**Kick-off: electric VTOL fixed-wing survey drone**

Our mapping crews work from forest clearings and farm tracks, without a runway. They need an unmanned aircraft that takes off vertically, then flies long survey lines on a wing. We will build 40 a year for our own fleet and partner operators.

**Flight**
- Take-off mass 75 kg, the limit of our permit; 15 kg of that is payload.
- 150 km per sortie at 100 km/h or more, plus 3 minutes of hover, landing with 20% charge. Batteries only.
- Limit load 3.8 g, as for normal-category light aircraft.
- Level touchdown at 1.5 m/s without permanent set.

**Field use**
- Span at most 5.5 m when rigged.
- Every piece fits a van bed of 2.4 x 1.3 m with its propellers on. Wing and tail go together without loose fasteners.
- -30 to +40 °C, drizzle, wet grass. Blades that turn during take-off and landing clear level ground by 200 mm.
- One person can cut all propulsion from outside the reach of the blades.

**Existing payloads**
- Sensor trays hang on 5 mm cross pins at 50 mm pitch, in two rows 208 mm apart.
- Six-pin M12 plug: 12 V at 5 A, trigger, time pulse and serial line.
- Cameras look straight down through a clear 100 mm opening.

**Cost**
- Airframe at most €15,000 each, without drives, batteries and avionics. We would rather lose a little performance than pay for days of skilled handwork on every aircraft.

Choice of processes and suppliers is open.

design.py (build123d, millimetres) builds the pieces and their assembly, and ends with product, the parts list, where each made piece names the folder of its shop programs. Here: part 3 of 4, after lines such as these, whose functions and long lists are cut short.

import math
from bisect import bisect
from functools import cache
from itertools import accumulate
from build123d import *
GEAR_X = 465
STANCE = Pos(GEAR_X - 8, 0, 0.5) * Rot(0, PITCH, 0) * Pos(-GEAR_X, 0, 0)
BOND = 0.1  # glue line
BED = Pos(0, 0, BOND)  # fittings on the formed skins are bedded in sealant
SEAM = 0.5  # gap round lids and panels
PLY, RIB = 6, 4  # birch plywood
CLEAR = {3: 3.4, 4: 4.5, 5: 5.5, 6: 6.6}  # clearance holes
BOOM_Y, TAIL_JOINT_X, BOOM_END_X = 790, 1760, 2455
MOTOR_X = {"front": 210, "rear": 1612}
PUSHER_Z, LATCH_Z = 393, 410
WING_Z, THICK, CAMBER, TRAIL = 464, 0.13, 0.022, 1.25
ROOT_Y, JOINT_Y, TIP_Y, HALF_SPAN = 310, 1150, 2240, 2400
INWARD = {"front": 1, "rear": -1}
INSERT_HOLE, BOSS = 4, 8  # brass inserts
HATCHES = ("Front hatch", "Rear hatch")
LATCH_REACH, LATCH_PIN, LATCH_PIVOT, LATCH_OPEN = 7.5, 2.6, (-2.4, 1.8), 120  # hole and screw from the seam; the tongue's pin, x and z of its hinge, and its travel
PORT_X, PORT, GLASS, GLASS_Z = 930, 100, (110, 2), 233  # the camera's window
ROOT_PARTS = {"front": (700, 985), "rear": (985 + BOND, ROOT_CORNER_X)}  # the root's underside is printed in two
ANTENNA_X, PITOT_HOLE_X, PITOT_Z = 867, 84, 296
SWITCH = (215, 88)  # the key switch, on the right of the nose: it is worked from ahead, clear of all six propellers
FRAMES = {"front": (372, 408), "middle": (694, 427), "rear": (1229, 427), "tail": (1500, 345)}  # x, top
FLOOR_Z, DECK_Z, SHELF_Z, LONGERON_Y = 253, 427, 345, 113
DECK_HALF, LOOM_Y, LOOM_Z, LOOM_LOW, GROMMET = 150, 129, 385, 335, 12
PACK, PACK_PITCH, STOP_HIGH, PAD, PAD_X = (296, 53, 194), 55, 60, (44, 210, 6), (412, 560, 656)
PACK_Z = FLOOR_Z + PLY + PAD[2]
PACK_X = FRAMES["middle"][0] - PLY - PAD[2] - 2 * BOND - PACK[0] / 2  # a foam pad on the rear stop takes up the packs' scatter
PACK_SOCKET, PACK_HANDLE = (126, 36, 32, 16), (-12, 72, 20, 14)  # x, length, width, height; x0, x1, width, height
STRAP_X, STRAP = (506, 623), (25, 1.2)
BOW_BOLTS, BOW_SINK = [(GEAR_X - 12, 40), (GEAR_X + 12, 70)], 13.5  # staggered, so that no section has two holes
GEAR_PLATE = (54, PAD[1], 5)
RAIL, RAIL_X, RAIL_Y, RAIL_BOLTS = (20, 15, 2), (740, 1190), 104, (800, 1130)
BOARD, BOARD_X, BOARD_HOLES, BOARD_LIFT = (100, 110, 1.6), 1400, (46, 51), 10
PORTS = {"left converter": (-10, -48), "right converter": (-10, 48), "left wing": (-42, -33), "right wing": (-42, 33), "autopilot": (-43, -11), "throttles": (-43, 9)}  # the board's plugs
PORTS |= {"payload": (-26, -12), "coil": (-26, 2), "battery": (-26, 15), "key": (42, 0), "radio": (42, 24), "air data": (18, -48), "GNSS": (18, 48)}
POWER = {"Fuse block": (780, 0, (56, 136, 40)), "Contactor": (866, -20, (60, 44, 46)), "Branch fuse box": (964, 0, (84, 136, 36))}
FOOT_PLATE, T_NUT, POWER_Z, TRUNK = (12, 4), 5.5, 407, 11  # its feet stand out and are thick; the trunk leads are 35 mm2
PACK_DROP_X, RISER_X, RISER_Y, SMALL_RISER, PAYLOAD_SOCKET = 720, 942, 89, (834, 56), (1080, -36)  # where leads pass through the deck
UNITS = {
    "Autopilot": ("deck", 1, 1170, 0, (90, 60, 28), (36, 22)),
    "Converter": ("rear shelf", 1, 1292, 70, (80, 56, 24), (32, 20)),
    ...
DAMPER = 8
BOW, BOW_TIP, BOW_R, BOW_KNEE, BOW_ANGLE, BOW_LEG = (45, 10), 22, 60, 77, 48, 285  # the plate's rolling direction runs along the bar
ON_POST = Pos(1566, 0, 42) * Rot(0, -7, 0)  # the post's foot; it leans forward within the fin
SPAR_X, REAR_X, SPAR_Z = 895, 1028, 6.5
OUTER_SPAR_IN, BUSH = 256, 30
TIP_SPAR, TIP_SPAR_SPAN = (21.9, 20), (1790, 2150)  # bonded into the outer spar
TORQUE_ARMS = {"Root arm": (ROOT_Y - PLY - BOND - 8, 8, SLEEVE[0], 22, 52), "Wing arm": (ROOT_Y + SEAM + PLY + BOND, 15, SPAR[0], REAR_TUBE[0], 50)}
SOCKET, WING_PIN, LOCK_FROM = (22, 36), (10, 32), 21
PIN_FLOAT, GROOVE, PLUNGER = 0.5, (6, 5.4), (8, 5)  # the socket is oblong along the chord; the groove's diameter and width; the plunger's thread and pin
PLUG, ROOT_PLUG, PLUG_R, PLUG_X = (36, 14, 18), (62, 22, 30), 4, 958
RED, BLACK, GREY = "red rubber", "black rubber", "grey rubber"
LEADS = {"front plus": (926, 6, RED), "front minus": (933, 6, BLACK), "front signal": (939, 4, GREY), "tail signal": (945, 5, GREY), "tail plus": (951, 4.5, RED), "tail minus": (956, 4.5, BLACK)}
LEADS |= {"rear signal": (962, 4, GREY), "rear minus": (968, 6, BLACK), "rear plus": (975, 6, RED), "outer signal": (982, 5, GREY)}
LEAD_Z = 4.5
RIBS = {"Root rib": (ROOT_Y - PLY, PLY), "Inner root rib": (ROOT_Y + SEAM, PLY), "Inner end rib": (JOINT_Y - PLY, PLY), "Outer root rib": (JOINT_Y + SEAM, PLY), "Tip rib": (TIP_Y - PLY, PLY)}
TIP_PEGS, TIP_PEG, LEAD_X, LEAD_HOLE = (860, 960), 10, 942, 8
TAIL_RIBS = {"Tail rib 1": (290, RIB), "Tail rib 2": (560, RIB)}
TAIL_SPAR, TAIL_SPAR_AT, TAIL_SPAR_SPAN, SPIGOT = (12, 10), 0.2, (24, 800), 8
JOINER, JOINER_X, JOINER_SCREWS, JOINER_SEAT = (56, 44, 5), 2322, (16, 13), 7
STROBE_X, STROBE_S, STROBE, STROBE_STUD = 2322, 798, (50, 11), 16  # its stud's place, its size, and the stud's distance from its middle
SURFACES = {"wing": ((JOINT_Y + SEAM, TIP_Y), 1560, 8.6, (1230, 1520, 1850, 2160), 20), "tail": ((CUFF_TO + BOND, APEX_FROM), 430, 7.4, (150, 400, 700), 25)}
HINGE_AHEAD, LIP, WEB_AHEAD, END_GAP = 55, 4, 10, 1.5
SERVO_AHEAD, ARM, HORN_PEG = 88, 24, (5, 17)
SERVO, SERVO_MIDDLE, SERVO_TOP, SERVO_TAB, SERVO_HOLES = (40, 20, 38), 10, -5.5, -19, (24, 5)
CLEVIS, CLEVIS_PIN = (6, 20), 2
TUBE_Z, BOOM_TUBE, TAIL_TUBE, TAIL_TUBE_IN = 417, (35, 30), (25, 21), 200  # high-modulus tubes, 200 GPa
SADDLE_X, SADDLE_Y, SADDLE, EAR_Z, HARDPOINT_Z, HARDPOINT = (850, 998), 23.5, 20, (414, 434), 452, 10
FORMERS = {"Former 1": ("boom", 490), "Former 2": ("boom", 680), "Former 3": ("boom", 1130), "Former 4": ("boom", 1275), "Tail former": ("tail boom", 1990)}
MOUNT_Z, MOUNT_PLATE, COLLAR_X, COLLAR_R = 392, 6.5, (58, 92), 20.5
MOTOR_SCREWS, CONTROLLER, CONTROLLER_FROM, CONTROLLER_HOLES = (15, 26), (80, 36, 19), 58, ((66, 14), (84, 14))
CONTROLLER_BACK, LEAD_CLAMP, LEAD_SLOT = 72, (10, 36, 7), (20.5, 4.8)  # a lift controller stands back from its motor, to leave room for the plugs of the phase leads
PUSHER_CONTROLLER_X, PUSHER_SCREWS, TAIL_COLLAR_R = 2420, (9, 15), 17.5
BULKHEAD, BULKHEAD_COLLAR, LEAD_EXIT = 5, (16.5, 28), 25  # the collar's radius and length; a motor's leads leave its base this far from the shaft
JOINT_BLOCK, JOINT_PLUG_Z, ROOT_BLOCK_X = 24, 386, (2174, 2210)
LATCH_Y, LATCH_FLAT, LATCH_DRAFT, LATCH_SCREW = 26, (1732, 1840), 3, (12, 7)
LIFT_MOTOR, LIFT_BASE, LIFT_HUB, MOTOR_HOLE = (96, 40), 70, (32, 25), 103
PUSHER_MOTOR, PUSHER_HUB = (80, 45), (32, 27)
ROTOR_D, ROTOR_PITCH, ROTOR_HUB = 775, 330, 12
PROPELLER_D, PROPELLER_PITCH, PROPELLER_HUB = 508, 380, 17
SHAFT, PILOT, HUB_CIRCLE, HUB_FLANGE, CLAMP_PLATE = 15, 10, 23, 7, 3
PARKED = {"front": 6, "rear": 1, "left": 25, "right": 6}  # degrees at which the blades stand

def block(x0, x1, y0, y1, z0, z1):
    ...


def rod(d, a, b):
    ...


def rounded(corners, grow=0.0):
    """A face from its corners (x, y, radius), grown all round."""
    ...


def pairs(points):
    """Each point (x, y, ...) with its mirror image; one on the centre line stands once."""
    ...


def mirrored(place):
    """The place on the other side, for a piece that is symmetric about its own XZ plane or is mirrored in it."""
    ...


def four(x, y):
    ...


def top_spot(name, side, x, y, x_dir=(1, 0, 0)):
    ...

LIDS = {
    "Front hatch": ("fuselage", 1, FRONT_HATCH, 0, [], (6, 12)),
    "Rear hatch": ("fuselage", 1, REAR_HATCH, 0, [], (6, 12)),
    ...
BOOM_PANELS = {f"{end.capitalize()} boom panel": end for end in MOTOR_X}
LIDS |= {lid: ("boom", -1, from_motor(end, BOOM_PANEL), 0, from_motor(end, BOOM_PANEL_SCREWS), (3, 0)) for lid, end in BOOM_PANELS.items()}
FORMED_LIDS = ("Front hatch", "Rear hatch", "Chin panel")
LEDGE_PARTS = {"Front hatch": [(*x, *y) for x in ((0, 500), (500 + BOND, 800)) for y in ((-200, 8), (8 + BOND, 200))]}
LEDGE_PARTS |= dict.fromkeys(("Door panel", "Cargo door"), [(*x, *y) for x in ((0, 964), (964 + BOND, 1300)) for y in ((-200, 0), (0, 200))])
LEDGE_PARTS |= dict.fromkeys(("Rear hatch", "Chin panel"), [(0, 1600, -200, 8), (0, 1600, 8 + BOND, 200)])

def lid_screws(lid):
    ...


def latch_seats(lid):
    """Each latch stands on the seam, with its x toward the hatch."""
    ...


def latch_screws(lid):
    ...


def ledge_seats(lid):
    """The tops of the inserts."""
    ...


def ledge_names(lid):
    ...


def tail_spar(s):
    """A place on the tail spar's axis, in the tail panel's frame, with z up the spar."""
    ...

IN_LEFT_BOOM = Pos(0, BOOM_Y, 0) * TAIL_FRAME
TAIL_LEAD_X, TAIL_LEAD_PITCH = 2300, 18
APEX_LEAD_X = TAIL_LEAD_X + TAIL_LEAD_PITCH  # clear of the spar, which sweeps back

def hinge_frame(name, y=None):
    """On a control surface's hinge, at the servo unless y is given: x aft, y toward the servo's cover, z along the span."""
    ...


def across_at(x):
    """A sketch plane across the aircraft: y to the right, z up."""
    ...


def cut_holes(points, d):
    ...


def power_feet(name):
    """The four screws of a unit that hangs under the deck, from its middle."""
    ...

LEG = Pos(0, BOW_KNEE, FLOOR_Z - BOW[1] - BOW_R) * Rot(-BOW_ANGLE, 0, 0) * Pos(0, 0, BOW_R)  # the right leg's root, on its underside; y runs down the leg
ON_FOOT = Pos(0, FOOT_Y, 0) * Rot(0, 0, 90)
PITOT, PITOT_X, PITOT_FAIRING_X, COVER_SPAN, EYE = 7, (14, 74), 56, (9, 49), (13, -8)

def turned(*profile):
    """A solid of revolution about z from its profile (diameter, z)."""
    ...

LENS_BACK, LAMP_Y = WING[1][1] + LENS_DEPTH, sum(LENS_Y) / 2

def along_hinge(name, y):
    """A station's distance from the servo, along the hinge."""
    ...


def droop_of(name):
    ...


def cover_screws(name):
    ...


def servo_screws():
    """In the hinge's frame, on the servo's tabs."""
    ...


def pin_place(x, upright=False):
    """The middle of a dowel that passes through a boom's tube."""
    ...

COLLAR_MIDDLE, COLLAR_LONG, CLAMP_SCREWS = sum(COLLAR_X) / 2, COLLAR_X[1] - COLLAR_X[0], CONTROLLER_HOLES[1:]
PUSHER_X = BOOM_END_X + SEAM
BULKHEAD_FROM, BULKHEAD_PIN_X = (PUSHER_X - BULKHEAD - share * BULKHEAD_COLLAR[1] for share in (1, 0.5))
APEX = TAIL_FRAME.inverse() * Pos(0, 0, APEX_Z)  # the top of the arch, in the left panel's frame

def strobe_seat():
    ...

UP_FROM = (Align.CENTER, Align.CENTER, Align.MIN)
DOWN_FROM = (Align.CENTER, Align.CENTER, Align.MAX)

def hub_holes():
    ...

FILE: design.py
def make_plug(male, size=PLUG):
    """Half of a keyed blind-mate connector; the halves meet at z = 0."""
    wide, high, deep = size[0] - 6, size[1] - 5, size[2] // 2
    with BuildPart() as half:
        with BuildSketch():
            RectangleRounded(*size[:2], PLUG_R)
        extrude(amount=-size[2])
        with BuildSketch():
            Trapezoid(*((wide, high) if male else (wide + 0.3, high + 0.3)), 80)
        extrude(amount=deep if male else -deep - 0.5, mode=Mode.ADD if male else Mode.SUBTRACT)
        if male:
            chamfer(half.edges().group_by(Axis.Z)[-1], 1)
    return half.part


def make_plunger_body():
    """An index plunger; z points out of the wing, from the outside of the socket."""
    with BuildPart() as body:
        add(rod(PLUNGER[0], (0, 0, -5.6), (0, 0, 13)))
        with BuildSketch(Plane.XY.offset(13)):
            RegularPolygon(5, 6, major_radius=False)
        extrude(amount=4)
        Hole(PLUNGER[1] / 2 + 0.03)
    return body.part


def make_plunger_pin():
    """Its spring holds it in the groove. The knob lies on the body only then, and stands 2 proud if the wing isn't home."""
    d, tip = PLUNGER[1], (GROOVE[0] - SOCKET[0]) / 2 + 0.1
    return turned((0, tip), (d - 0.6, tip), (d, tip + 0.3), (d, 17), (9, 17), (9, 20), (14, 23), (14, 25), (10, 26), (0, 26))


def make_pad(thick):
    with BuildPart() as pad:
        with BuildSketch():
            RectangleRounded(*PAD[:2], 8)
        extrude(amount=thick)
    return pad.part


def make_pack():
    long, wide, high = PACK
    with BuildPart() as pack:
        Box(long, wide, high, align=UP_FROM)
        fillet(pack.edges().filter_by(Axis.Z), 4)
        chamfer(pack.edges().group_by(Axis.Z)[-1], 2)
        with Locations((PACK_SOCKET[0], 0, high)):
            Box(*PACK_SOCKET[1:], align=UP_FROM)  # its anti-spark socket, with the pins of its data lead
        x0, x1, band, rise = PACK_HANDLE
        with BuildSketch(Plane.XZ):
            with Locations(((x0 + x1) / 2, high)):
                RectangleRounded(x1 - x0, 2 * rise, rise - 1)
                RectangleRounded(x1 - x0 - 3, 2 * rise - 3, rise - 2.5, mode=Mode.SUBTRACT)
        extrude(amount=band / 2, both=True)  # its webbing handle
    return pack.part


def make_strap():
    """Round the packs and under their floor. It stands on x = 0."""
    wide, low, high = 3 * PACK_PITCH + PACK[1] + 0.1, FLOOR_Z - 0.05, PACK_Z + PACK[2] + 0.05
    with BuildPart() as strap:
        with BuildSketch(across_at(0)):
            with Locations((0, (low + high) / 2)):
                RectangleRounded(wide + 2 * STRAP[1], high - low + 2 * STRAP[1], 3)
                RectangleRounded(wide, high - low, 1.8, mode=Mode.SUBTRACT)
        extrude(amount=STRAP[0] / 2, both=True)
        add(block(-15, 15, -20, 20, high + STRAP[1], high + 7))  # cam buckle
    return strap.part


def make_unit(name):
    """A cased electronic unit with four M3 holes in its base. Its sockets are drawn as one recess at each end"""
    (long, wide, high), pitch = UNITS[name][4:]
    with BuildPart() as unit:
        Box(long, wide, high, align=UP_FROM)
        fillet(unit.edges().filter_by(Axis.Z), 12 if name == "GNSS receiver" else 4)
        chamfer(unit.edges().group_by(Axis.Z)[-1], 1.5)
        if name in ("Converter", "Radio"):
            with Locations(*[(0, y, high) for y in range(-18, 19, 6)]):
                Box(long + 2, 3, 10, mode=Mode.SUBTRACT)
        with Locations(*[(way * long / 2, 0, 9) for way in (-1, 1)]):
            Box(3, 0.5 * wide, 8, mode=Mode.SUBTRACT)
        add([rod(3, (x, y, 0), (x, y, 7)) for x, y in four(*pitch)], mode=Mode.SUBTRACT)
    return unit.part


def make_damper():
    return turned((3, 0), (8, 0), (8, 1), (7, 2), (7, DAMPER - 2), (8, DAMPER - 1), (8, DAMPER), (3, DAMPER), (3, DAMPER + 5), (0, DAMPER + 5), (0, 5), (3, 5))


def make_power_unit(name):
    """A covered unit on a foot plate, with a cap over each fuse. Its terminals lie under the cover"""
    (long, wide, high), caps = POWER[name][2], {"Fuse block": 4, "Branch fuse box": 6}.get(name)
    with BuildPart() as unit:
        Box(long, wide, high - 4 * bool(caps), align=UP_FROM)
        chamfer(unit.edges().group_by(Axis.Z)[-1], 1.5)
        with BuildSketch():
            RectangleRounded(long + 2 * FOOT_PLATE[0], wide, 4)
            add(cut_holes(power_feet(name), CLEAR[4]), mode=Mode.SUBTRACT)
        extrude(amount=FOOT_PLATE[1])
        if caps:
            with GridLocations(0, (wide - 8) / caps, 1, caps):
                Box(long - 12, (wide - 8) / caps - 4, high, align=UP_FROM)
    return unit.part


def make_t_nut():
    """Its prongs aren't drawn"""
    return turned((4, 0.2 - RIB), (T_NUT, 0.2 - RIB), (T_NUT, 0), (13, 0), (13, 1), (4, 1))


def make_payload_socket():
    with BuildPart() as socket:
        add(turned((0, -16), (12, -16), (12, 0), (18, 0), (18, 2), (14, 2), (14, 10), (10, 10), (10, 2), (0, 2)))
        add(block(4, 5.5, -1, 1, 2, 9))  # its key
    return socket.part


def make_glass():
    return rod(GLASS[0], (0, 0, 0), (0, 0, GLASS[1]))


def make_board_spacer():
    with BuildPart() as spacer:
        with BuildSketch():
            RegularPolygon(5.5 / 2, 6, major_radius=False)
            Circle(1.5, mode=Mode.SUBTRACT)
        extrude(amount=BOARD_LIFT)
    return spacer.part


def make_hatch_latch():
    """The latch's base, screwed to the body at -x, with the cheeks of the tongue's hinge and the push bar that frees the tongue."""
    x, z = LATCH_PIVOT
    with BuildPart() as latch:
        with BuildSketch():
            with Locations((-7.8, 0)):
                RectangleRounded(14.4, 20, 2)
            with Locations((x, 0)):
                Rectangle(4, 14.2, mode=Mode.SUBTRACT)
            add(cut_holes([(-LATCH_REACH, 0)], CLEAR[3]), mode=Mode.SUBTRACT)
        extrude(amount=1.2)
        add([block(-13, -0.6, *sorted((hand * 7.1, hand * 9.6)), 0, 2 * z) for hand in (-1, 1)])
        add(block(-14.5, -11.5, -6.5, 6.5, 0, 2 * z))
        add(rod(1.7, (x, -10, z), (x, 10, z)), mode=Mode.SUBTRACT)
    return latch.part


def make_latch_tongue():
    """A pawl in the base locks it shut against the gasket's push, and a spring turns it up. It lies on the hatch, and its pin bears on the near side of the hatch's hole."""
    x, z = LATCH_PIVOT
    with BuildPart() as tongue:
        with BuildSketch(Plane.XZ):
            Polygon((x, 0.1), (13, 0.1), (16, 1.6), (16, 2.6), (12, 1.6), (3, 3.2), (x, 2 * z - 0.1), align=None)
            add(cut_holes([LATCH_PIVOT], 2 * z - 0.2))
        extrude(amount=7, both=True)
        add([rod(1.6, (x, -9.5, z), (x, 9.5, z)), Pos(LATCH_REACH - (CLEAR[3] - LATCH_PIN) / 2, 0, 0) * turned((0, -1.9), (LATCH_PIN - 0.6, -1.9), (LATCH_PIN, -1.6), (LATCH_PIN, 1), (0, 1))])
    return tongue.part


def latch_base(x0, x1):
    with BuildSketch() as base:
        with Locations(((x0 + x1) / 2, 0)):
            RectangleRounded(x1 - x0, 24, 3)
        add(cut_holes(pairs([(0, LATCH_SCREW[1])]), CLEAR[3]), mode=Mode.SUBTRACT)
    return base.face()


HOOK = (5, 9)  # from the keeper's screws


def make_keeper():
    with BuildPart() as keeper:
        extrude(latch_base(-8, 10), 1.5)
        add(block(*HOOK, -3.5, 3.5, 1.5, 9))
    return keeper.part


LEVER_PIVOT, LOOP_PIVOT, LOOP_Z = (11, 7), (30, 5), 6  # the loop's pin lies under the line from the hook to the lever's pivot: past centre


def make_draw_latch():
    """The base, with the lug that the lever turns on."""
    x, z = LEVER_PIVOT
    with BuildPart() as latch:
        extrude(latch_base(-8, 52), 1.5)
        add(block(x - 2.5, x + 2.5, -4, 4, 1.5, z + 1.5))
        add(rod(2.1, (x, -5, z), (x, 5, z)), mode=Mode.SUBTRACT)
    return latch.part


def make_latch_lever():
    x, z = LEVER_PIVOT
    with BuildPart() as lever:
        with BuildSketch(Plane.XZ):
            add(rounded([(8, 4, 1), (22, 1.5, 1), (52, 1.5, 1), (60, 3, 0.3), (60, 5, 1), (40, 10, 10), (8, 10, 2)]))
            add(cut_holes([LOOP_PIVOT], 2.3), mode=Mode.SUBTRACT)
        extrude(amount=8, both=True)
        add(block(0, x + 4, -4.1, 4.1, 0, 12), mode=Mode.SUBTRACT)
        add(rod(2, (x, -8, z), (x, 8, z)))
    return lever.part


def make_latch_loop():
    """Its wire pulls on the keeper's hook."""
    bar, (x, z) = HOOK[0] - 2 * LATCH_SCREW[0] - SEAM - 1.1, LOOP_PIVOT
    with BuildPart() as loop:
        add([*(rod(2.1, (bar, y, LOOP_Z), (x, y, z)) for y in (-11, 11)), *(rod(2.2, (at, -12.2, high), (at, 12.2, high)) for at, high in ((bar, LOOP_Z), LOOP_PIVOT))])
    return loop.part


def make_antenna():
    top = 860 - top_spot("fuselage", 1, ANTENNA_X, 0).position.Z
    return turned((0, -10), (10, -10), (10, 0), (17, 0), (17, 3), (9, 5), (9, 16), (14, 18), (14, 44), (12, 46), (12, top - 3), (7, top), (0, top))


def make_key_switch():
    with BuildPart() as switch:
        add(turned((0, -26), (12, -26), (12, 0), (18, 0), (18, 1.5), (15, 2.5), (0, 2.5)))
        Box(7, 1.6, 8, mode=Mode.SUBTRACT)
    return switch.part


def make_strobe():
    with BuildPart() as strobe:
        with BuildSketch(Plane.XY.offset(2 * BOND)):
            with Locations((0, -STROBE_STUD)):
                SlotOverall(*STROBE, rotation=90)
        extrude(amount=2.2, taper=20)
        add(rod(6, (0, 0, 1), (0, 0, -5)))
    return strobe.part


def make_pitot():
    """Its collar lies against the fairing."""
    long, collar = PITOT_X[1] - PITOT_X[0], PITOT_FAIRING_X - PITOT_X[0] - BOND
    return turned((2, 0), (4, 0), (PITOT, 5), (PITOT, collar - 4), (10, collar - 4), (11, collar - 3.5), (11, collar), (PITOT, collar), (PITOT, long), (2, long))


def make_pitot_cover():
    with BuildPart() as cover:
        add(rod(11, (COVER_SPAN[0], 0, 0), (COVER_SPAN[1], 0, 0)))
        fillet(cover.edges().sort_by(Axis.X)[0], 3)
        with BuildSketch(Plane.XZ):
            add(cut_holes([EYE], 8))
            add(cut_holes([EYE], 3), mode=Mode.SUBTRACT)
        extrude(amount=0.8, both=True)
        add(rod(PITOT - 0.2, (PITOT_X[0] - 1, 0, 0), (COVER_SPAN[1], 0, 0)), mode=Mode.SUBTRACT)  # it is stretched over the probe
    return cover.part


RING, STREAMER = 7, (30, 115)


def make_ring():
    with BuildPart() as part:
        Torus(RING, 0.6)
    return part.part


def make_streamer():
    wide, long = STREAMER
    with BuildPart() as streamer:
        with BuildSketch(Plane.XZ):
            Polygon((-5, 6), (-wide / 2, -8), (-wide / 2, -long), (wide / 2, -long), (wide / 2, -8), (5, 6), align=None)
            Circle(2.2, mode=Mode.SUBTRACT)
        extrude(amount=0.5, both=True)
    return streamer.part


# ---------------------------------------------------------------- standard fasteners; a screw's origin is under its head, or on top of a countersunk one
def with_socket(body, top, across_flats, deep):
    with BuildPart() as screw:
        add(body)
        with BuildSketch(Plane.XY.offset(top)):
            RegularPolygon(across_flats / 2, 6, major_radius=False)
        extrude(amount=-deep, mode=Mode.SUBTRACT)
    return screw.part


def shank(d, long):
    return [(0, -long), (0.77 * d, -long), (d, 0.12 * d - long)]


def make_cap_screw(d, long):
    head, key = {3: (5.5, 2.5), 4: (7, 3), 5: (8.5, 4), 6: (10, 5)}[d]
    return with_socket(turned(*shank(d, long), (d, 0), (head, 0), (head, 0.9 * d), (0.9 * head, d), (0, d)), d, key, 0.55 * d)


def make_button_screw(d, long):
    key = {3: 2, 4: 2.5, 5: 3}[d]
    return with_socket(turned(*shank(d, long), (d, 0), (1.9 * d, 0), (1.9 * d, 0.08 * d), (1.72 * d, 0.22 * d), (0.85 * d, 0.55 * d), (0, 0.55 * d)), 0.55 * d, key, 0.35 * d)


def make_countersunk_screw(d, long):
    return with_socket(turned(*shank(d, long), (d, -0.62 * d), (2.24 * d, 0), (0, 0)), 0, 4, 2.6)

def make_tapping_screw():
    return turned((0, -9.5), (0.6, -9.5), (2.9, -7.2), (2.9, 0), (5.5, 0), (5.5, 1.4), (3.6, 2.4), (0, 2.4))


def make_nut(d, flats, high, nylon=0.0):
    with BuildPart() as nut:
        with BuildSketch():
            RegularPolygon(flats / 2, 6, major_radius=False)
        extrude(amount=high)
        if nylon:
            Cylinder(0.45 * flats, high + nylon, align=UP_FROM)
        Hole(d / 2)
    return nut.part


def make_washer(bore, outside, thick):
    return turned((bore, 0), (outside, 0), (outside, thick), (bore, thick))


def make_grommet():
    """A rubber bush that is pushed into its hole up to its flange, at z = 0."""
    return turned((9.6, -4), (GROMMET - 0.4, -4), (GROMMET + 0.3, -3.4), (GROMMET + 0.3, 0), (15, 0), (15, 1.5), (9.6, 1.5))


def make_insert():
    return turned((3, -4), (INSERT_HOLE, -4), (INSERT_HOLE, 0), (3, 0))


def make_pin(d, long):
    return turned((0, 0), (0.8 * d, 0), (d, 0.1 * d), (d, long - 0.1 * d), (0.8 * d, long), (0, long))


PUSHROD = 65


def make_pushrod():
    return turned(*shank(3, PUSHROD), (3, 0), (0, 0))


def make_led():
    with BuildPart() as led:
        add(turned((0, 0), (5.8, 0), (5.8, 1), (5, 1), (5, 6.1), (4.3, 7.4), (2.5, 8.3), (0, 8.6)))
        with Locations((-1.27, 0, 0), (1.27, 0, 0)):
            Box(0.5, 0.5, 4, align=DOWN_FROM)
    return led.part


# ---------------------------------------------------------------- how it goes together
PLACES, JOINS, BODIES, JOINTS, LOOPS, DRIVES, CABLES = {}, [], {"frame": []}, [], [], [], []
HERE, UPSIDE_DOWN = Location(), Rot(180, 0, 0)
AFT, FORE, OUT, IN, UP, DOWN = (1, 0, 0), (-1, 0, 0), (0, 1, 0), (0, -1, 0), (0, 0, 1), (0, 0, -1)
Z_AFT, Z_FORE, Z_OUT, Z_IN = Rot(0, 90, 0), Rot(0, -90, 0), Rot(-90, 0, 0), Rot(90, 0, 0)
HANDS = ("left", "right")


class Jig:
    """A sub-assembly. It notes where each copy stands, which way it comes from and what it is joined to; flip builds the mirror image."""

    def __init__(self, name, base=HERE, flip=False):
        self.name, self.base, self.flip, self.steps = name, base, flip, []

    def aside(self, name, base=HERE):
        return Jig(f"{self.name} {name}", self.base * base, self.flip)

    def place(self, local):
        return STANCE * (mirrored(self.base * local) if self.flip else self.base * local)

    def point(self, p):
        return [round(v, 3) for v in self.place(Pos(Vector(p))).position]

    def way(self, v):
        return [round(v, 6) for v in self.place(Pos(Vector(v))).position - self.place(HERE).position]

    def put(self, piece, place=HERE, way=None, travel=40, body=None, together=False, words=None, **joins):
        """Without a way, the copy comes along its own z, like a screw."""
        PLACES.setdefault(piece, []).append(self.place(place))
        name = f"{piece}-{len(PLACES[piece])}"
        if together:
            self.steps[-1]["put"].append(name)
        else:
            self.steps.append({"put": [name], **(words or {"from": self.way(way or place.z_axis.direction), "travel": travel} if self.steps else {})})
        if body:
            BODIES.setdefault(body, []).append(name)
        JOINS.extend([name, other, kind] for kind, others in joins.items() for other in others)
        return name

    def screws(self, piece, places, travel=30, **more):
        return [self.put(piece, place, travel=travel, **more) for place in places]

    def take(self, jig, way=UP, travel=300):
        self.steps += [{"group": jig.name, "steps": jig.steps}, {"put": [f"@{jig.name}"], **({"from": self.way(way), "travel": travel} if self.steps else {})}]

    def within(self, base=HERE, flip=False):
        """The same steps, from another frame or for the other side."""
        jig = Jig(self.name, self.base * base, self.flip != flip)
        jig.steps = self.steps
        return jig

    def hinge(self, name, on, moves, place, sense=1, **more):
        axis = self.way(place.z_axis.direction * sense)
        JOINTS.append({"name": name, "type": "hinge", "on": on, "moves": moves, "at": self.point(place.position), "axis": axis, **more})

    def cable(self, d, finish, *corners):
        """Straight runs between the corners, and bends of a little over three diameters."""
        corners = [Vector(c) for c in corners]
        ways = [(b - a).normalized() for a, b in zip(corners, corners[1:])]
        through = [(corners[0], ways[0])]
        for corner, before, after in zip(corners[1:], ways, ways[1:]):
            reach = max(3.2 * d * math.tan(math.radians(before.get_angle(after)) / 2), d)
            through += [(corner - before * reach, before), (corner + after * reach, after)]
        CABLES.append({"d": d, "finish": finish, "through": [["frame", self.point(p), self.way(v)] for p, v in [*through, (corners[-1], ways[-1])]]})


def glue(copies, *others):
    JOINS.extend([copy, other, "glue"] for copy in ([copies] if isinstance(copies, str) else copies) for other in others)


def fit_ledge(jig, names, seats, shell, side, boxes=None, body=None):
    """Each part of a ledge gets its inserts and is bonded under the opening."""
    for name, (x0, x1, y0, y1) in zip(names, boxes or [(0, 3000, -3000, 3000)]):
        group = jig.aside(name.lower())
        ledge = group.put(name, body=body, glue=[shell])
        group.screws("Insert", [p for p in seats if x0 < p.position.X < x1 and y0 < p.position.Y < y1], 12, body=body, press=[ledge])  # knurled, and melted in with a hot iron
        jig.take(group, (0, 0, -side), 300)


def fit_strips(jig, strip, lower):
    """Both strips of a seam go into the lower shell. In a mirrored jig the hands change places."""
    return [jig.put(f"{strip} {hand}", way=IN if (hand == "right") != jig.flip else OUT, travel=12, glue=[lower]) for hand in HANDS]


def fit_pin(jig, x, part, long, upright=False):
    jig.put(f"Cross pin {long}", pin_place(x, upright) * Pos(0, 0, -long / 2), travel=long + 10, press=[part])


def fit_lid_ledge(jig, lid, shell):
    fit_ledge(jig, ledge_names(lid), ledge_seats(lid), shell, LIDS[lid][1] if lid in LIDS else -1, LEDGE_PARTS.get(lid))
    if lid in HATCHES:
        jig.put(f"{lid} gasket", glue=[f"{name}-1" for name in ledge_names(lid)])


def fit_latches(jig, lid, way, travel):
    """The latches' tongues hold the lid shut. With them turned up, it is taken off by hand."""
    opened = {}
    for k, (seat, screw) in enumerate(zip(latch_seats(lid), latch_screws(lid)), 1):
        name = f"{lid.lower()} latch {k}"
        base, tongue = jig.put("Hatch latch", seat * BED, travel=20), jig.put("Latch tongue", seat * BED, body=name, together=True)
        jig.put("Screw M3x8", screw * BED * Pos(0, 0, 1.2), travel=20)
        jig.hinge(name, "frame", name, seat * BED * Pos(LATCH_PIVOT[0], 0, LATCH_PIVOT[1]) * Z_IN, range=[0, LATCH_OPEN], holds_by=[tongue, base])
        opened[name] = LATCH_OPEN
    holds_by = "hand" if lid in HATCHES else [tongue, f"{lid}-1"]  # the door hangs on the tongues' pins
    JOINTS.append({"name": lid.lower(), "type": "slide", "on": "frame", "moves": lid.lower(), "at": jig.point(seat.position), "axis": jig.way(way), "range": [0, travel], "comes_out": True, "after": opened, "holds_by": holds_by})


def fit_lid(jig, lid):
    """The screwed lids lie on a film of non-setting sealant, which isn't drawn"""
    jig.put(lid, way=(0, 0, LIDS[lid][1]), travel=120, body=lid.lower() if lid in HATCHES else None)
    jig.screws("Screw M3x6", [p * BED if lid in FORMED_LIDS else p for p in lid_screws(lid)])
    if lid in HATCHES:
        fit_latches(jig, lid, UP, 120)


def fit_units(jig, shelf, z):
    """z is the shelf's underside."""
    for name, (on, side, x, y0, _, pitch) in UNITS.items():
        for y in ((-y0, y0) if name == "Converter" else (y0,)) if on == shelf else ():
            seat = Pos(x, y, z + RIB) if side > 0 else Pos(x, y, z) * UPSIDE_DOWN
            if name == "Autopilot":
                group = jig.aside("autopilot")
                group.put(name, seat * Pos(0, 0, DAMPER))
                for hole in four(*pitch):
                    group.put("Damper", seat * Pos(*hole), DOWN, 15)
                jig.take(group, UP, 60)
            else:
                jig.put(name, seat, travel=60)
            jig.screws("Screw M3x8", [seat * Pos(*hole, -RIB) * UPSIDE_DOWN for hole in four(*pitch)])


def build_deck():
    jig = Jig("deck")
    deck = jig.put("Deck")
    fit_units(jig, "deck", DECK_Z)
    for name, (x, y, _) in POWER.items():
        feet = [Pos(x + dx, y + dy, DECK_Z) for dx, dy in power_feet(name)]
        jig.screws("T-nut", [foot * Pos(0, 0, RIB) for foot in feet], press=[deck])
        jig.put(name, Pos(x, y, DECK_Z) * UPSIDE_DOWN, travel=60)
        jig.screws("Screw M4x10", [foot * UPSIDE_DOWN * Pos(0, 0, FOOT_PLATE[1]) for foot in feet], 60)
    jig.put("Payload socket", Pos(*PAYLOAD_SOCKET, DECK_Z) * UPSIDE_DOWN)
    jig.put("Nut M12", Pos(*PAYLOAD_SOCKET, DECK_Z + RIB))
    for y in (-RAIL_Y, RAIL_Y):
        jig.put("Payload rail", Pos(0, y, DECK_Z) * UPSIDE_DOWN)
        for x in RAIL_BOLTS:
            jig.put("Screw M5x14", Pos(x, y, DECK_Z - RAIL[2]) * UPSIDE_DOWN)
            jig.put("Washer M5", Pos(x, y, DECK_Z + RIB))
            jig.put("Lock nut M5", Pos(x, y, DECK_Z + RIB + 1))
    return jig, deck


def build_shelf(which):
    jig = Jig(which)
    shelf = jig.put(which.capitalize())
    fit_units(jig, which, SHELF_Z)
    if which == "rear shelf":
        feet = [Pos(BOARD_X + x, y, SHELF_Z) for x, y in four(*BOARD_HOLES)]
        for foot in feet:
            jig.put("Board spacer", foot * Pos(0, 0, RIB))
            jig.put("Screw M3x8", foot * UPSIDE_DOWN)
        jig.put("IO board", Pos(BOARD_X, 0, SHELF_Z + RIB + BOARD_LIFT))
        jig.screws("Screw M3x6", [foot * Pos(0, 0, RIB + BOARD_LIFT + BOARD[2]) for foot in feet])
    return jig, shelf


def rib_place(rib):
    y, thick = (RIBS | TAIL_RIBS | TORQUE_ARMS)[rib][:2]
    return Pos(0, y + thick / 2, 0)


def on_spar(x, y, way=Z_OUT):
    return Pos(x, y, SPAR_Z) * way


def fit_wing_socket(jig, y, rib, tube):
    """At the outer end of a panel: the socket for the next one's pin, its lock hole downward, and the connector."""
    socket = jig.put("Wing socket", on_spar(REAR_X, y, Z_IN) * Rot(0, 0, -90), OUT, 80, glue=[rib, tube])
    jig.put("Root socket" if y == ROOT_Y else "Connector socket", on_spar(PLUG_X, y), glue=[rib])
    return socket


def fit_wing_pin(jig, y, rib, tube):
    jig.put("Wing pin", on_spar(REAR_X, y, Z_IN), travel=60, glue=[rib, tube])
    jig.put("Root plug" if y < BOOM_Y else "Connector plug", on_spar(PLUG_X, y, Z_IN) * Rot(0, 0, 180), glue=[rib])


def build_fuselage_top():
    jig = Jig("fuselage top")
    top = jig.put("Fuselage top")
    for lid in ("Front hatch", "Rear hatch", "Nose panel"):
        fit_lid_ledge(jig, lid, top)
    for piece, nut, at, depth in (("Antenna", "Nut M10", (ANTENNA_X, 0), 2.4), ("Key switch", "Nut M12", SWITCH, 2.8)):
        seat = top_spot("fuselage", 1, *at)
        jig.put(piece, seat * BED)
        jig.put(nut, seat * Pos(0, 0, -depth) * UPSIDE_DOWN)
    return jig, top


def build_fuselage():
    jig = Jig("fuselage")
    bottom = jig.put("Fuselage bottom")
    fit_lid_ledge(jig, "Chin panel", bottom)
    fit_lid_ledge(jig, "Cargo door", bottom)
    frames = {which: jig.put(f"{which.capitalize()} frame", travel=300, glue=[bottom]) for which in FRAMES}
    for which, hand in ((which, hand) for which in ("front", "middle", "rear") for hand in (-1, 1)):
        z = LOOM_LOW if (which, hand) == ("front", -1) else LOOM_Z
        jig.put("Grommet", Pos(FRAMES[which][0], hand * LOOM_Y, z) * (Z_FORE if which == "rear" else Pos(PLY, 0, 0) * Z_AFT), travel=6, press=[frames[which]])
    floor = jig.put("Battery floor", travel=300, glue=[bottom, frames["front"], frames["middle"]])
    jig.put("Gear plate", travel=300, glue=[floor])
    jig.put("Spring bow", Pos(GEAR_X, 0, 0), DOWN, 60)
    for x, y in pairs(BOW_BOLTS):
        jig.put("Bow bolt", Pos(x, y, FLOOR_Z + PLY + GEAR_PLATE[2]))
        jig.put("Lock nut M6", Pos(x, y, FLOOR_Z - BOW[1]) * UPSIDE_DOWN)
    for hand in HANDS:
        side = Jig("foot", Pos(GEAR_X, 0, 0), hand == "left")
        side.steps = jig.steps
        side.put("Foot", ON_FOOT, LEG.y_axis.direction, glue=["Spring bow-1"])
    socket = jig.put("Fin socket", travel=200, glue=[bottom, frames["tail"]])
    for (group, shelf), hosts in ((build_shelf("nose shelf"), [bottom, frames["front"]]), (build_shelf("rear shelf"), [bottom, frames["rear"], frames["tail"], socket]), (build_deck(), [frames["middle"], frames["rear"]])):
        jig.take(group)
        glue(shelf, *hosts)
    longerons = [jig.put("Longeron", Pos(0, y, 0), travel=300, glue=[floor, "Deck-1", "Rear shelf-1", frames["front"], frames["middle"], frames["rear"]]) for y in (-LONGERON_Y - PLY / 2, LONGERON_Y + PLY / 2)]
    for x in (-PACK[0] / 2 - BOND - PLY / 2, PACK[0] / 2 + PAD[2] + BOND + PLY / 2):
        stop = jig.put("Battery stop", Pos(PACK_X + x, 0, FLOOR_Z + PLY), travel=300, glue=[floor, *longerons])
    jig.put("Battery pad", Pos(PACK_X + x - PLY / 2, 0, FLOOR_Z + PLY + STOP_HIGH - PAD[0] / 2) * Z_FORE, travel=20, glue=[stop])
    jig.put("Bolt cover", Pos(GEAR_X, 0, FLOOR_Z + PLY + GEAR_PLATE[2]), travel=20, glue=["Gear plate-1"])
    for x in PAD_X:
        jig.put("Battery pad", Pos(x, 0, FLOOR_Z + PLY), travel=20, glue=[floor])
    strips = fit_strips(jig, "Nose strip", bottom) + fit_strips(jig, "Rear strip", bottom)
    sleeve = jig.put("Spar sleeve", Pos(0, 0, WING_Z) * on_spar(SPAR_X, -ROOT_Y), travel=700, glue=longerons)
    tube = jig.put("Centre rear tube", Pos(0, 0, WING_Z) * on_spar(REAR_X, SOCKET[1] - ROOT_Y), travel=700, glue=longerons)
    roots = []
    for hand in HANDS:
        side = Jig("root", Pos(0, 0, WING_Z), hand == "left")
        side.steps = jig.steps
        arm = side.put("Root arm", rib_place("Root arm"), OUT, 60, glue=[sleeve])
        rib = side.put("Root rib", rib_place("Root rib"), OUT, 60, glue=[sleeve, arm])
        glue(fit_wing_socket(side, ROOT_Y, rib, tube), arm)
        roots += [rib, *(side.put(f"Root underside {end} {hand}", Pos(0, 0, -WING_Z), DOWN, 100, glue=[rib, bottom]) for end in ROOT_PARTS)]
    group, top = build_fuselage_top()
    jig.take(group)
    glue(top, bottom, *strips, *longerons, *roots)
    down_post = -ON_POST.z_axis.direction
    post = jig.put("Fin post", ON_POST, down_post, 150, glue=[socket])
    fin = jig.put("Fin", way=down_post, travel=320, glue=[post, bottom])
    jig.put("Fin shoe", way=down_post, glue=[post, fin])
    fairing = jig.put("Pitot fairing", way=(-0.45, 0, -0.9), glue=[bottom])
    jig.put("Pitot", Pos(PITOT_X[0], 0, PITOT_Z) * Z_AFT, FORE, 80, glue=[fairing])
    packs = []
    for k in (-3, -1, 1, 3):  # the straps draw the packs together on their spacers, which give as the cells swell
        group = jig.aside(f"pack {len(packs) + 1}", Pos(PACK_X, k * PACK_PITCH / 2, PACK_Z))
        packs.append(group.put("Battery pack"))
        if k < 3:
            group.put("Pack spacer", Pos(0, PACK[1] / 2, PACK[2] / 2) * Z_OUT * Rot(0, 0, 90), travel=10, glue=packs[-1:])
        jig.take(group, UP, 320)
    for x in STRAP_X:
        jig.put("Battery strap", Pos(x, 0, 0), words={"in_place": "threaded"}, tie=packs[::3])  # it runs through two slots in the floor, and its cam buckle draws it tight
    for lid in ("Nose panel", "Chin panel", "Front hatch", "Rear hatch"):
        fit_lid(jig, lid)
    door, body = jig.aside("door"), "cargo door"
    frame = door.put("Cargo door", body=body)
    fit_ledge(door, ledge_names("Door panel"), ledge_seats("Door panel"), frame, -1, LEDGE_PARTS["Door panel"], body)
    panel = door.aside("panel")
    skin = panel.put("Door panel", body=body)
    ring = panel.put("Window ring", body=body, glue=[skin])
    panel.put("Window glass", Pos(PORT_X, 0, GLASS_Z + BOND), body=body, glue=[ring])
    door.take(panel, DOWN, 130)
    door.screws("Screw M3x6", lid_screws("Door panel"), body=body)
    jig.take(door, DOWN, 210)
    fit_latches(jig, "Cargo door", DOWN, 210)
    return jig


def root_cup(lead):
    """x and z of a lead's contact in the root connector, which has two rows."""
    k = list(LEADS).index(lead)
    return PLUG_X - 27 + 6 * k, SPAR_Z + 4.5 * (-1) ** k


def port(name, z=None):
    """Over one of the IO board's plugs."""
    return BOARD_X + PORTS[name][0], PORTS[name][1], z or SHELF_Z + RIB + BOARD_LIFT + 10


def wire_fuselage():
    jig, low, lane = Jig("fuselage"), POWER_Z, DECK_Z + RIB + 5
    (block_front, block_back), (contactor_front, contactor_back), (box_front, _) = ((x - size[0] / 2, x + size[0] / 2) for x, _, size in POWER.values())
    socket_x, socket_z = PACK_X + PACK_SOCKET[0], PACK_Z + PACK[2] + PACK_SOCKET[3]
    for k in (-3, -1, 1, 3):  # each pack's plug pulls up out of its socket on a slack loop
        for dy, d, finish in ((8, 6, RED), (0, 3, GREY), (-8, 6, BLACK)):
            y, inner = k * PACK_PITCH / 2 + dy, 17 * k + dy
            jig.cable(d, finish, (socket_x, y, socket_z), (socket_x, y, socket_z + 22), (PACK_DROP_X, inner, socket_z + 22), (PACK_DROP_X, inner, low), (block_front, inner, low))
    y = POWER["Contactor"][1]
    jig.cable(TRUNK, RED, (block_back, y, low), (contactor_front, y, low))
    jig.cable(TRUNK, RED, (contactor_back, y, low), (box_front, y, low))
    jig.cable(TRUNK, BLACK, (block_back, -y, low), (box_front, -y, low))
    riser = SMALL_RISER[0]
    for name in ("autopilot", "throttles"):
        z = DECK_Z + RIB + DAMPER + 9
        jig.cable(5, GREY, port(name), port(name, z), (UNITS["Autopilot"][2] + 44, PORTS[name][1], z))
    jig.cable(3, GREY, port("coil"), port("coil", lane), (1240, -54, lane), (riser + 6, -54, lane), (riser + 6, -54, low), (riser + 6, y - 22, low))
    jig.cable(3, GREY, port("battery"), port("battery", lane - 6), (1250, 50, lane), (riser, 50, lane), (riser, 50, low), (block_back, 50, low))
    jig.cable(5, GREY, port("payload"), port("payload", 466), (1240, PAYLOAD_SOCKET[1], 466), (*PAYLOAD_SOCKET, 466), (*PAYLOAD_SOCKET, DECK_Z + 16))
    jig.cable(4, GREY, port("radio"), port("radio", 400), (1310, 24, 400), (1310, 24, 371))
    jig.cable(4, BLACK, (1310, -32, 371), (1310, -32, 470), (1250, -20, 488), (920, 0, 505), (ANTENNA_X, 0, 505), (ANTENNA_X, 0, 521))
    for y, z, d, finish in ((-1.5, -0.6, 3, "clear"), (1.5, -0.6, 3, "clear"), (0, 1.4, 1.5, RED)):  # total and static pressure, and the heater
        jig.cable(d, finish, (PITOT_X[1], y, PITOT_Z + z), (105, y, PITOT_Z + z), (140, 4 * y, 336), (165, 4 * y, 336))
    jig.cable(4, GREY, (207, 0, 336), (246, 0, 336))
    loom = lambda hand, name, up=0: [(1262, hand * LOOM_Y, LOOM_Z + up), (1306, hand * 100, 408 + 2 * up), port(name, 412 + 2 * up), port(name)]
    key = [(top_spot("fuselage", 1, *SWITCH) * Pos(0, 0, z)).position for z in (-26, -42)]
    jig.cable(3, GREY, *key, (345, LOOM_Y, LOOM_Z + 2.5), *loom(1, "key", 2.5))
    jig.cable(4, GREY, (137, 0, 358), (200, 0, 358), (340, LOOM_Y, LOOM_Z - 1.5), *loom(1, "GNSS", -1.5))
    jig.cable(4, GREY, (314, 0, 336), (338, 0, 335), (350, -LOOM_Y, LOOM_LOW), (400, -LOOM_Y, LOOM_LOW), (600, -LOOM_Y, LOOM_Z), *loom(-1, "air data"))
    for hand in HANDS:
        jig, back = Jig("fuselage", flip=hand == "left"), ROOT_Y - ROOT_PLUG[2]
        to_root = lambda lead: [(root_cup(lead)[0], y, WING_Z + root_cup(lead)[1]) for y in (back - 45, back)]
        jig.cable(5.5, GREY, (1320, 70, 373), (1320, 70, 393), port("right converter", 393), port("right converter"))
        for k, lead in enumerate(lead for lead in LEADS if "signal" not in lead):
            x = RISER_X + 10 * k
            jig.cable(*LEADS[lead][1:], (x, POWER["Branch fuse box"][2][1] / 2, low), (x, RISER_Y, low), (x, RISER_Y, WING_Z), (x, 150, WING_Z), *to_root(lead))
        for x, y, finish in ((1275, 59, RED), (1268, 63, BLACK)):  # each converter has its own fuse, ahead of the contactor
            jig.cable(3, finish, (block_back, y, low), (riser, y, low), (riser, y, lane), (x, y, lane), (x, y, 373))
        jig.cable(6, GREY, port("right wing"), port("right wing", 456), (1230, 72, 452), (1001, 72, 452), (1001, 135, 462), *to_root("outer signal"))


def build_drive(jig, name, motor, hub, high, pieces, spin, parked, rating):
    """On the motor's base, with z toward the propeller: the motor now, and the propeller as the returned step."""
    stator, bell, propeller = pieces
    turned_to, face = Rot(0, 0, parked), motor[1] + hub[1]
    by = [jig.put(stator, travel=80), jig.put(bell, turned_to, body=name, together=True)]
    jig.hinge(name, "frame", name, Pos(0, 0, motor[1] / 2), spin)
    DRIVES.append({"joint": name, "by": by, **rating})

    def fit_propeller(later):
        side = Jig(name, jig.base * turned_to * Pos(0, 0, face), jig.flip)
        side.steps = later.steps
        side.put(propeller, body=name)
        side.put("Clamp plate", Pos(0, 0, high), body=name)
        side.screws(f"Screw M4x{high + 8}", [Pos(x, y, high + CLAMP_PLATE) for x, y in hub_holes()], 40, body=name)

    return fit_propeller


def fit_controller(jig, mount):
    jig.put("Motor controller", mount, DOWN)
    jig.screws("Screw M3x25", [mount * Pos(x, y, MOUNT_Z - CONTROLLER[2]) * UPSIDE_DOWN for x, y in pairs(CONTROLLER_HOLES)], 40)


BOOM_FROM = MOTOR_X["front"] + COLLAR_X[0]
MOUNTS = {end: Pos(x, 0, 0) * Rot(0, 0, 90 - 90 * INWARD[end]) for end, x in MOTOR_X.items()}
BOOM_PINS = [*((MOTOR_X[end] + INWARD[end] * COLLAR_MIDDLE, False) for end in MOTOR_X), *((x, True) for x in SADDLE_X)]
# Under the boom's tube, between the ways of its bolts and on both sides of the formers' legs: y and z. The leads come down beside the tube, at DROP_Y.
LIFT_LANES, TAIL_LANES, DROP_Y = {"plus": (-14.5, 388.5), "minus": (-8.2, 388.5), "signal": (-11.5, 394.5)}, {"minus": (7.3, 387.5), "plus": (12.3, 387.5), "signal": (11, 393.5)}, 23
TAIL_CUPS = {"minus": 3, "plus": 10, "signal": -8}


def from_root(lead, base):
    """A lead leaves the root plug and fans out to its own lane. base: where the wing's frame stands."""
    (cup, z), back = root_cup(lead), ROOT_Y + SEAM + ROOT_PLUG[2]
    return [Vector(p) + base for p in ((cup, back, z), (cup, back + 14, z), (LEADS[lead][0], back + 120, LEAD_Z))]


def wire_boom(jig):
    """The wing's leads are drawn in on cords once the boom is bolted on. They lie loose, and are plugged in behind the boom's two panels."""
    wing, top = Vector(0, -BOOM_Y, WING_Z), WING_Z + LEAD_Z
    for end, mount in MOUNTS.items():
        at, near = lambda *p: (mount * Pos(p)).position, CONTROLLER_BACK + CONTROLLER_FROM
        for y, d, finish in ((-7.6, 5, BLACK), (-2.5, 5, BLACK), (2.6, 5, BLACK), (7.6, 4.8, GREY)):  # three phases, and the Hall sensors
            z = MOUNT_Z - d / 2
            jig.cable(d, finish, at(near, 1.5 * y, MOUNT_Z - 6), at(near - 12, 1.5 * y, MOUNT_Z - 6), at(COLLAR_X[1] + 6, y, z), at(LIFT_BASE / 2, y, z))
        for pole, (y, z) in LIFT_LANES.items():
            x, d, finish = LEADS[f"{end} {pole}"]
            foot, clear = (x, SADDLE_X[0] + 26) if end == "front" else (x - 20, SADDLE_X[1] - 13)
            last = [(at(near + CONTROLLER[0] + back, 0, 0).X, 4 if pole == "signal" else y, MOUNT_Z - 6) for back in (18, 0)]
            jig.cable(d, finish, *from_root(f"{end} {pole}", wing), (x, -DROP_Y, top), (foot, -DROP_Y, z), (clear, y, z), (at(near + CONTROLLER[0] + 60, 0, 0).X, y, z), *last)
    for k, (pole, (y, z)) in enumerate(TAIL_LANES.items()):  # past the rear controller, and round the motor's screws
        (x, d, finish), high = LEADS[f"tail {pole}"], 392 + 5 * k
        past = [(1385, 25, high), (1510, 25, high), (1550, 28, high + 4), (1585, 42, high + 6), (1645, 42, high + 6), (1712, TAIL_CUPS[pole], JOINT_PLUG_Z)]
        jig.cable(d, finish, *from_root(f"tail {pole}", wing), (x, DROP_Y, top), (x, DROP_Y, z), (SADDLE_X[1] - 13, y, z), (1300, y, z), *past, (TAIL_JOINT_X - PLUG[2], TAIL_CUPS[pole], JOINT_PLUG_Z))


def build_boom(hand, later):
    jig = Jig(f"{hand} boom", Pos(0, BOOM_Y, 0), hand == "left")
    tube = jig.put("Boom tube", Pos(BOOM_FROM, 0, TUBE_Z) * Z_AFT)
    formers = {x: former for former, (name, x) in FORMERS.items() if name == "boom"}
    ribs = []
    for x in sorted([*formers, *SADDLE_X]):
        copy = jig.put(formers.get(x, "Saddle"), HERE if x in formers else Pos(x, 0, 0), AFT, TAIL_JOINT_X - x + 30, glue=[tube])
        if x in formers:
            ribs.append(copy)
        else:
            fit_pin(jig, x, copy, 40, True)
    for (end, mount), (x, _) in zip(MOUNTS.items(), BOOM_PINS):
        way = FORE if end == "front" else AFT
        jig.put("Lift controller mount", mount * Pos(CONTROLLER_BACK, 0, 0), way, 340, glue=[tube])
        fit_pin(jig, x, jig.put("Motor mount", mount, way, 300, glue=[tube]), 40)
    for deep in (TAIL_TUBE_IN - BUSH, 0):
        jig.put("Boom bush", Pos(TAIL_JOINT_X - deep, 0, TUBE_Z) * Z_FORE, AFT, deep + 50, glue=[tube])
    ribs.append(jig.put("Boom joint block", Pos(TAIL_JOINT_X - JOINT_BLOCK / 2, 0, 0), AFT, glue=[tube]))
    jig.put("Connector socket", Pos(TAIL_JOINT_X, 0, JOINT_PLUG_Z) * Z_AFT * Rot(0, 0, 90), glue=ribs[-1:])
    group = jig.aside("bottom")
    bottom = group.put("Boom bottom", glue=ribs)
    for lid in BOOM_PANELS:
        fit_lid_ledge(group, lid, bottom)
    strips = fit_strips(group, "Boom strip", bottom)
    jig.take(group, DOWN, 120)
    group = jig.aside("top")
    top = group.put("Boom top", glue=[bottom, *strips, *ribs])
    for lid in ("Front pod lid", "Rear pod lid"):
        fit_lid_ledge(group, lid, top)
    jig.take(group, UP, 120)
    jig.put("Pylon", glue=[top])
    for end, mount in MOUNTS.items():
        spin = 1 if (end == "front") == (hand == "left") else -1  # 1 is clockwise from above
        pieces = ("Lift stator", "Lift bell", "Lift rotor CW" if spin > 0 else "Lift rotor CCW")
        motor = jig.within(mount * Pos(0, 0, MOUNT_Z) * UPSIDE_DOWN)
        later.append(build_drive(motor, f"{hand} {end} rotor", LIFT_MOTOR, LIFT_HUB, ROTOR_HUB, pieces, spin, PARKED[end] * (1 if jig.flip else -1), {"rated": 9, "peak": 13, "speed": 32400}))
        jig.screws("Screw M5x14", [mount * Pos(x, y, MOUNT_Z + MOUNT_PLATE) for x, y in four(*MOTOR_SCREWS)], 70)
        fit_lid(jig, f"{end.capitalize()} pod lid")
        jig.put("Lead clamp", mount * Pos(CLAMP_SCREWS[0][0], 0, MOUNT_Z), DOWN, 50)
        jig.screws("Screw M3x12", [mount * Pos(x, y, MOUNT_Z - LEAD_CLAMP[2]) * UPSIDE_DOWN for x, y in pairs(CLAMP_SCREWS)], 50)
        fit_controller(jig, mount * Pos(CONTROLLER_BACK, 0, 0))
    wire_boom(jig)
    return jig


def fit_cores(jig, panel, hand, *hosts):
    lower = jig.put(f"{panel} core bottom {hand}", way=DOWN, travel=60, glue=hosts[:1])
    return lower, jig.put(f"{panel} core top {hand}", way=UP, travel=60, glue=[lower, *hosts])


def build_inner_wing(hand, later):
    jig = Jig(f"{hand} inner wing", Pos(0, 0, WING_Z), hand == "left")
    spar = jig.put("Inner spar", on_spar(SPAR_X, 2))
    names = sorted([*((y, rib) for rib, (y, _) in RIBS.items() if rib.startswith("Inner")), (TORQUE_ARMS["Wing arm"][0], "Wing arm"), *((BOOM_Y + y, "Hardpoint") for y in (-SADDLE_Y, SADDLE_Y))])
    for deep in (OUTER_SPAR_IN - BUSH, 0):
        bush = jig.put("Spar bush", on_spar(SPAR_X, JOINT_Y - deep, Z_IN), OUT, deep + 50, glue=[spar])
    threaded = [jig.put(rib, Pos(0, y, -WING_Z) if rib == "Hardpoint" else rib_place(rib), OUT, JOINT_Y - y + 30, glue=[bush if rib == "Inner end rib" else spar]) for y, rib in names]
    ribs = [rib for rib in threaded if "rib" in rib]
    glue(threaded[1], ribs[0])
    tube = jig.put("Inner rear tube", on_spar(REAR_X, ROOT_Y + SEAM + PLY), travel=900, glue=threaded[1:-1])
    fit_wing_pin(jig, ROOT_Y + SEAM, ribs[0], tube)
    fit_wing_socket(jig, JOINT_Y, ribs[-1], tube)
    lower, upper = fit_cores(jig, "Inner", hand, spar, tube)  # their slots set the hardpoints' place along the spar
    bottom = jig.put(f"Inner wing bottom {hand}", way=DOWN, travel=80, glue=[lower, *ribs])
    jig.put(f"Inner wing top {hand}", way=UP, travel=80, glue=[bottom, upper, *ribs])
    x, d, finish = LEADS["outer signal"]
    jig.cable(d, finish, *from_root("outer signal", Vector()), (x, 900, LEAD_Z), (PLUG_X, 1000, SPAR_Z), (PLUG_X, JOINT_Y - PLUG[2], SPAR_Z))
    boom = build_boom(hand, later)
    bolts = pairs([(x, SADDLE_Y) for x in SADDLE_X])
    boom.screws("Boom spacer", [Pos(x, y, EAR_Z[1]) for x, y in bolts])
    jig.take(boom, DOWN, 150)
    jig.screws("Boom bolt", [Pos(x, BOOM_Y + y, EAR_Z[0] - WING_Z) * UPSIDE_DOWN for x, y in bolts], 100)
    for lid in BOOM_PANELS:
        fit_lid(jig.within(Pos(0, BOOM_Y, -WING_Z)), lid)
    return jig


def close_panel(jig, name, hand, skins, ribs, surface_name, cores=()):
    """The hinge web and the skins, then the control surface and its servo. ribs: what both skins are bonded to. Without cores, a strip laps the leading edge."""
    frame, (_, _, _, stations, travel), title = hinge_frame(name), SURFACES[name], name.capitalize()
    web = jig.put(f"{title} hinge web", frame * Pos(-WEB_AHEAD - PLY / 2, 0, 0) * Rot(0, 0, 90), AFT, glue=[*ribs, *cores])
    group = jig.aside("lower skin")
    bottom = group.put(f"{skins} bottom {hand}", glue=[web, *ribs, *cores[:1]])
    backing = cores[1] if cores else group.put("Tail nose strip", UPSIDE_DOWN if jig.flip else HERE, UP, glue=[bottom])
    fit_ledge(group, [f"{title} servo ledge {hand}"], [p * Pos(0, 0, -2) for p in cover_screws(name)], bottom, -1)
    jig.take(group, DOWN, 80)
    top = jig.put(f"{skins} top {hand}", way=UP, travel=80, glue=[bottom, backing, web, *ribs])

    moving, drooped = f"{hand} {surface_name.lower()}", Rot(0, 0, droop_of(name))
    arm, link = f"{moving} servo", f"{moving} pushrod"
    group = jig.aside("surface", frame)
    surface = group.put(surface_name, drooped, body=moving)
    group.put(f"{surface_name} horn", drooped * Z_IN, drooped.y_axis.direction, body=moving, glue=[surface])
    for at in (Pos(0, 0, along_hinge(name, y)) for y in stations):
        group.put("Hinge tongue", at * drooped, -drooped.x_axis.direction, body=moving, glue=[surface])
        group.put("Hinge fork", at, together=True, glue=[web])
    jig.take(group, frame.x_axis.direction, 60)

    group, shaft, eye = jig.aside("servo", frame), Pos(-SERVO_AHEAD, 0, 0), Pos(0, ARM, 0)
    group.put(f"{title} servo cover {hand}", frame.inverse())
    by = [group.put("Servo case", shaft, IN, 50), group.put("Servo output", shaft * Rot(0, 0, 90), body=arm, together=True)]
    group.screws("Servo screw", servo_screws(), 15)
    pushrod = group.aside("pushrod", eye)
    pushrod.put("Pushrod", Pos((PUSHROD - SERVO_AHEAD) / 2, 0, 0) * Z_AFT, body=link)
    pushrod.put("Nut M3", Pos(-CLEVIS[1], 0, 0) * Z_FORE, AFT, body=link)  # a nut against each clevis locks the rod's length
    pushrod.put("Nut M3", shaft * Pos(CLEVIS[1], 0, 0) * Z_AFT, FORE, body=link)
    forks = [pushrod.put("Clevis", shaft, FORE, body=link), pushrod.put("Clevis", Rot(0, 0, 180), AFT, body=link)]
    group.take(pushrod, AFT, 70)
    group.put("Clevis pin", shaft * eye * Pos(0, 0, -CLEVIS[0] / 2), body=link, press=forks[:1])
    jig.take(group, DOWN, 60)
    jig.screws("Screw M3x6", cover_screws(name))
    jig.put("Clevis pin", frame * eye * Pos(0, 0, -CLEVIS[0] / 2), travel=15, body=link, press=forks[1:])

    sense = -1 if jig.flip else 1  # a positive angle puts the trailing edge down on both sides
    jig.hinge(arm, "frame", arm, frame * shaft, sense, range=[-travel, travel])
    jig.hinge(link, arm, link, frame * shaft * eye, sense)
    jig.hinge(moving, "frame", moving, frame * Pos(0, 0, along_hinge(name, stations[1])), sense, range=[-travel, travel])
    LOOPS.append({"between": [link, moving], "at": jig.point((frame * eye).position), "axis": jig.way(frame.z_axis.direction)})
    DRIVES.append({"joint": arm, "by": by, "rated": 2, "peak": 4.5, "speed": 350})
    return [top, bottom], (frame * shaft * Pos(SERVO_MIDDLE, 0, SERVO_TOP - SERVO[2])).position


def build_outer_wing(hand):
    jig, root = Jig(f"{hand} outer wing", Pos(0, 0, WING_Z), hand == "left"), JOINT_Y + SEAM
    spar = jig.put("Outer spar", on_spar(SPAR_X, JOINT_Y - OUTER_SPAR_IN))
    tip_spar = jig.put("Tip spar", on_spar(SPAR_X, TIP_SPAR_SPAN[0]), travel=140, glue=[spar])
    ribs = [jig.put(rib, rib_place(rib), OUT, TIP_Y - y, glue=[spar]) for rib, (y, _) in RIBS.items() if rib.startswith("Outer")]
    cores = fit_cores(jig, "Outer", hand, spar, tip_spar)
    tube = jig.put("Outer rear tube", on_spar(REAR_X, root + PLY), IN, 300, glue=cores[1:])
    fit_wing_pin(jig, root, ribs[0], tube)
    skins, servo = close_panel(jig, "wing", hand, "Outer wing", ribs, "Aileron", cores)
    tip = jig.aside("tip")
    shell = tip.put(f"Wing tip {hand}")
    tip.put("Tip rib", rib_place("Tip rib"), IN, glue=[shell, *skins, *cores])
    tip.put(f"{'Red' if hand == 'left' else 'Green'} LED", Pos(LENS_BACK + BOND, LAMP_Y, 2) * Z_FORE, glue=[shell])
    tip.put(f"Lens {hand}", way=FORE, glue=[shell])
    jig.take(tip, OUT, 40)
    back = root + PLUG[2]
    jig.cable(4, GREY, (LEAD_X + 9, back, SPAR_Z), (LEAD_X + 9, 1478, SPAR_Z), (servo.X + 3, 1494, servo.Z), servo)
    jig.cable(3, GREY, (LEAD_X, back, SPAR_Z - 2), (LEAD_X, LAMP_Y - 4, SPAR_Z - 2), (LENS_BACK + 25, LAMP_Y, 2), (LENS_BACK + 4, LAMP_Y, 2))
    return jig


TAIL_TUBE_FROM = TAIL_JOINT_X - TAIL_TUBE_IN

def build_tail_half(hand, later):
    jig, root = Jig(f"{hand} tail", Pos(0, -BOOM_Y, 0), hand == "right"), TAIL_JOINT_X + SEAM
    tube = jig.put("Tail tube", Pos(TAIL_TUBE_FROM, 0, TUBE_Z) * Z_AFT)
    ribs = [jig.put(piece, place, AFT, 720, glue=[tube]) for piece, place in (("Tail joint block", Pos(root + JOINT_BLOCK / 2, 0, 0)), ("Tail former", HERE), (f"Root block {hand}", HERE))]
    jig.put("Connector plug", Pos(root, 0, JOINT_PLUG_Z) * Z_FORE * Rot(0, 0, 90), glue=ribs[:1])
    mount = Pos(PUSHER_CONTROLLER_X, 0, 0) * Rot(0, 0, 180)
    jig.put("Controller mount", mount, AFT, 150, glue=[tube])
    fit_controller(jig, mount)
    motor, spin = jig.aside("pusher", Pos(PUSHER_X, 0, PUSHER_Z) * Z_AFT), 1 if hand == "left" else -1
    ribs.append(motor.put("Bulkhead", Z_AFT.inverse() * Pos(-PUSHER_X, 0, -PUSHER_Z), glue=[tube]))
    motor.put("Grommet", Pos(LEAD_EXIT, 0, -BULKHEAD) * UPSIDE_DOWN, travel=10, press=ribs[-1:])
    pieces = ("Pusher stator", "Pusher bell", f"Propeller {hand}")
    later.append(build_drive(motor, f"{hand} pusher", PUSHER_MOTOR, PUSHER_HUB, PROPELLER_HUB, pieces, spin, 90 + PARKED[hand], {"rated": 2.5, "peak": 4, "speed": 39000}))
    motor.screws("Screw M4x12", [Pos(x, y, -BULKHEAD) * UPSIDE_DOWN for x, y in four(*PUSHER_SCREWS)])
    jig.take(motor, AFT, 60)
    fit_pin(jig, BULKHEAD_PIN_X, ribs[-1], 32)
    group = jig.aside("bottom")
    bottom = group.put("Tail boom bottom", glue=[rib for rib in ribs if "Root" not in rib])
    fit_lid_ledge(group, "Controller panel", bottom)
    strips = fit_strips(group, "Tail boom strip", bottom)
    jig.take(group, DOWN, 120)
    top = jig.put(f"Tail boom top {hand}", way=UP, travel=120, glue=[bottom, *strips, *ribs])
    fit_lid(jig, "Controller panel")

    panel, up_spar = jig.aside("panel", IN_LEFT_BOOM), tail_spar(0).z_axis.direction
    spar = panel.put("Tail spar", tail_spar(TAIL_SPAR_SPAN[0]), glue=ribs[2:3])
    inside = [panel.put(f"Tail cuff {hand}", way=up_spar, travel=850, glue=[spar, top])]
    inside += [panel.put(rib, rib_place(rib), up_spar, 600, glue=[spar]) for rib in TAIL_RIBS]
    inside.append(panel.put(f"Apex {hand}", way=up_spar, travel=60, glue=[spar]))
    _, servo = close_panel(panel, "tail", hand, "Tail", inside, "Ruddervator")
    leads = [(TAIL_LEAD_X - 1.5, 4, [(TAIL_LEAD_X - 1.5, servo.Y, 0)])]
    if hand == "left":
        panel.put("Strobe", strobe_seat(), glue=inside[-1:])
        panel.put("Apex joiner", APEX * Pos(JOINER_X, 0, 0), (APEX.y_axis.direction), glue=inside[-1:])
        x, end = TAIL_LEAD_X + 2, (strobe_seat() * Pos(0, 0, -5)).position
        leads.append((x, 2.5, [(x, 320, 0), (2345, 370, 0), (2345, 470, 0), (TAIL_LEAD_X, 520, 0), (TAIL_LEAD_X, 590, 0), (APEX_LEAD_X, 730, 0), (APEX_LEAD_X, 783, 0), (end.X - 2, end.Y - 3, -3), end]))
    jig.take(panel, (IN_LEFT_BOOM * tail_spar(0)).z_axis.direction, 80)

    back = root + PLUG[2]
    for k, (x, d, rest) in enumerate(leads):
        in_panel = [(IN_LEFT_BOOM * Pos(Vector(p))).position for p in ((x, 20, 0), *rest)]
        jig.cable(d, GREY, (back, 10 - 4 * k, JOINT_PLUG_Z), (1860, 10 - 4 * k, 390), (1950, 17 - 5 * k, 401 - 3 * k), (2030, 17 - 5 * k, 401 - 3 * k), (2150, 14 - 4 * k, 392), (2260, 14 - 4 * k, 396), *in_panel)
    for y, lane, d, finish in ((-10, (-19, 402), 4.5, RED), (-3, (-11, 397), 4.5, BLACK), (2, (7.5, 393), 3, GREY)):  # the controller's supply, and its throttle and CAN lead
        jig.cable(d, finish, (back, y, JOINT_PLUG_Z), (1860, y, 390), (1950, *lane), (2030, *lane), (2150, y, 386), (PUSHER_CONTROLLER_X - CONTROLLER_FROM - CONTROLLER[0], y, 385))
    for y, z in ((-2.2, -1.4), (2.2, -1.4), (0, 2.4)):
        z += PUSHER_Z - LEAD_EXIT
        jig.cable(3.5, BLACK, (PUSHER_CONTROLLER_X - CONTROLLER_FROM, 3 * y, 385), (2380, 3 * y, 385), (2430, y, z), (PUSHER_X, y, z))
    return jig
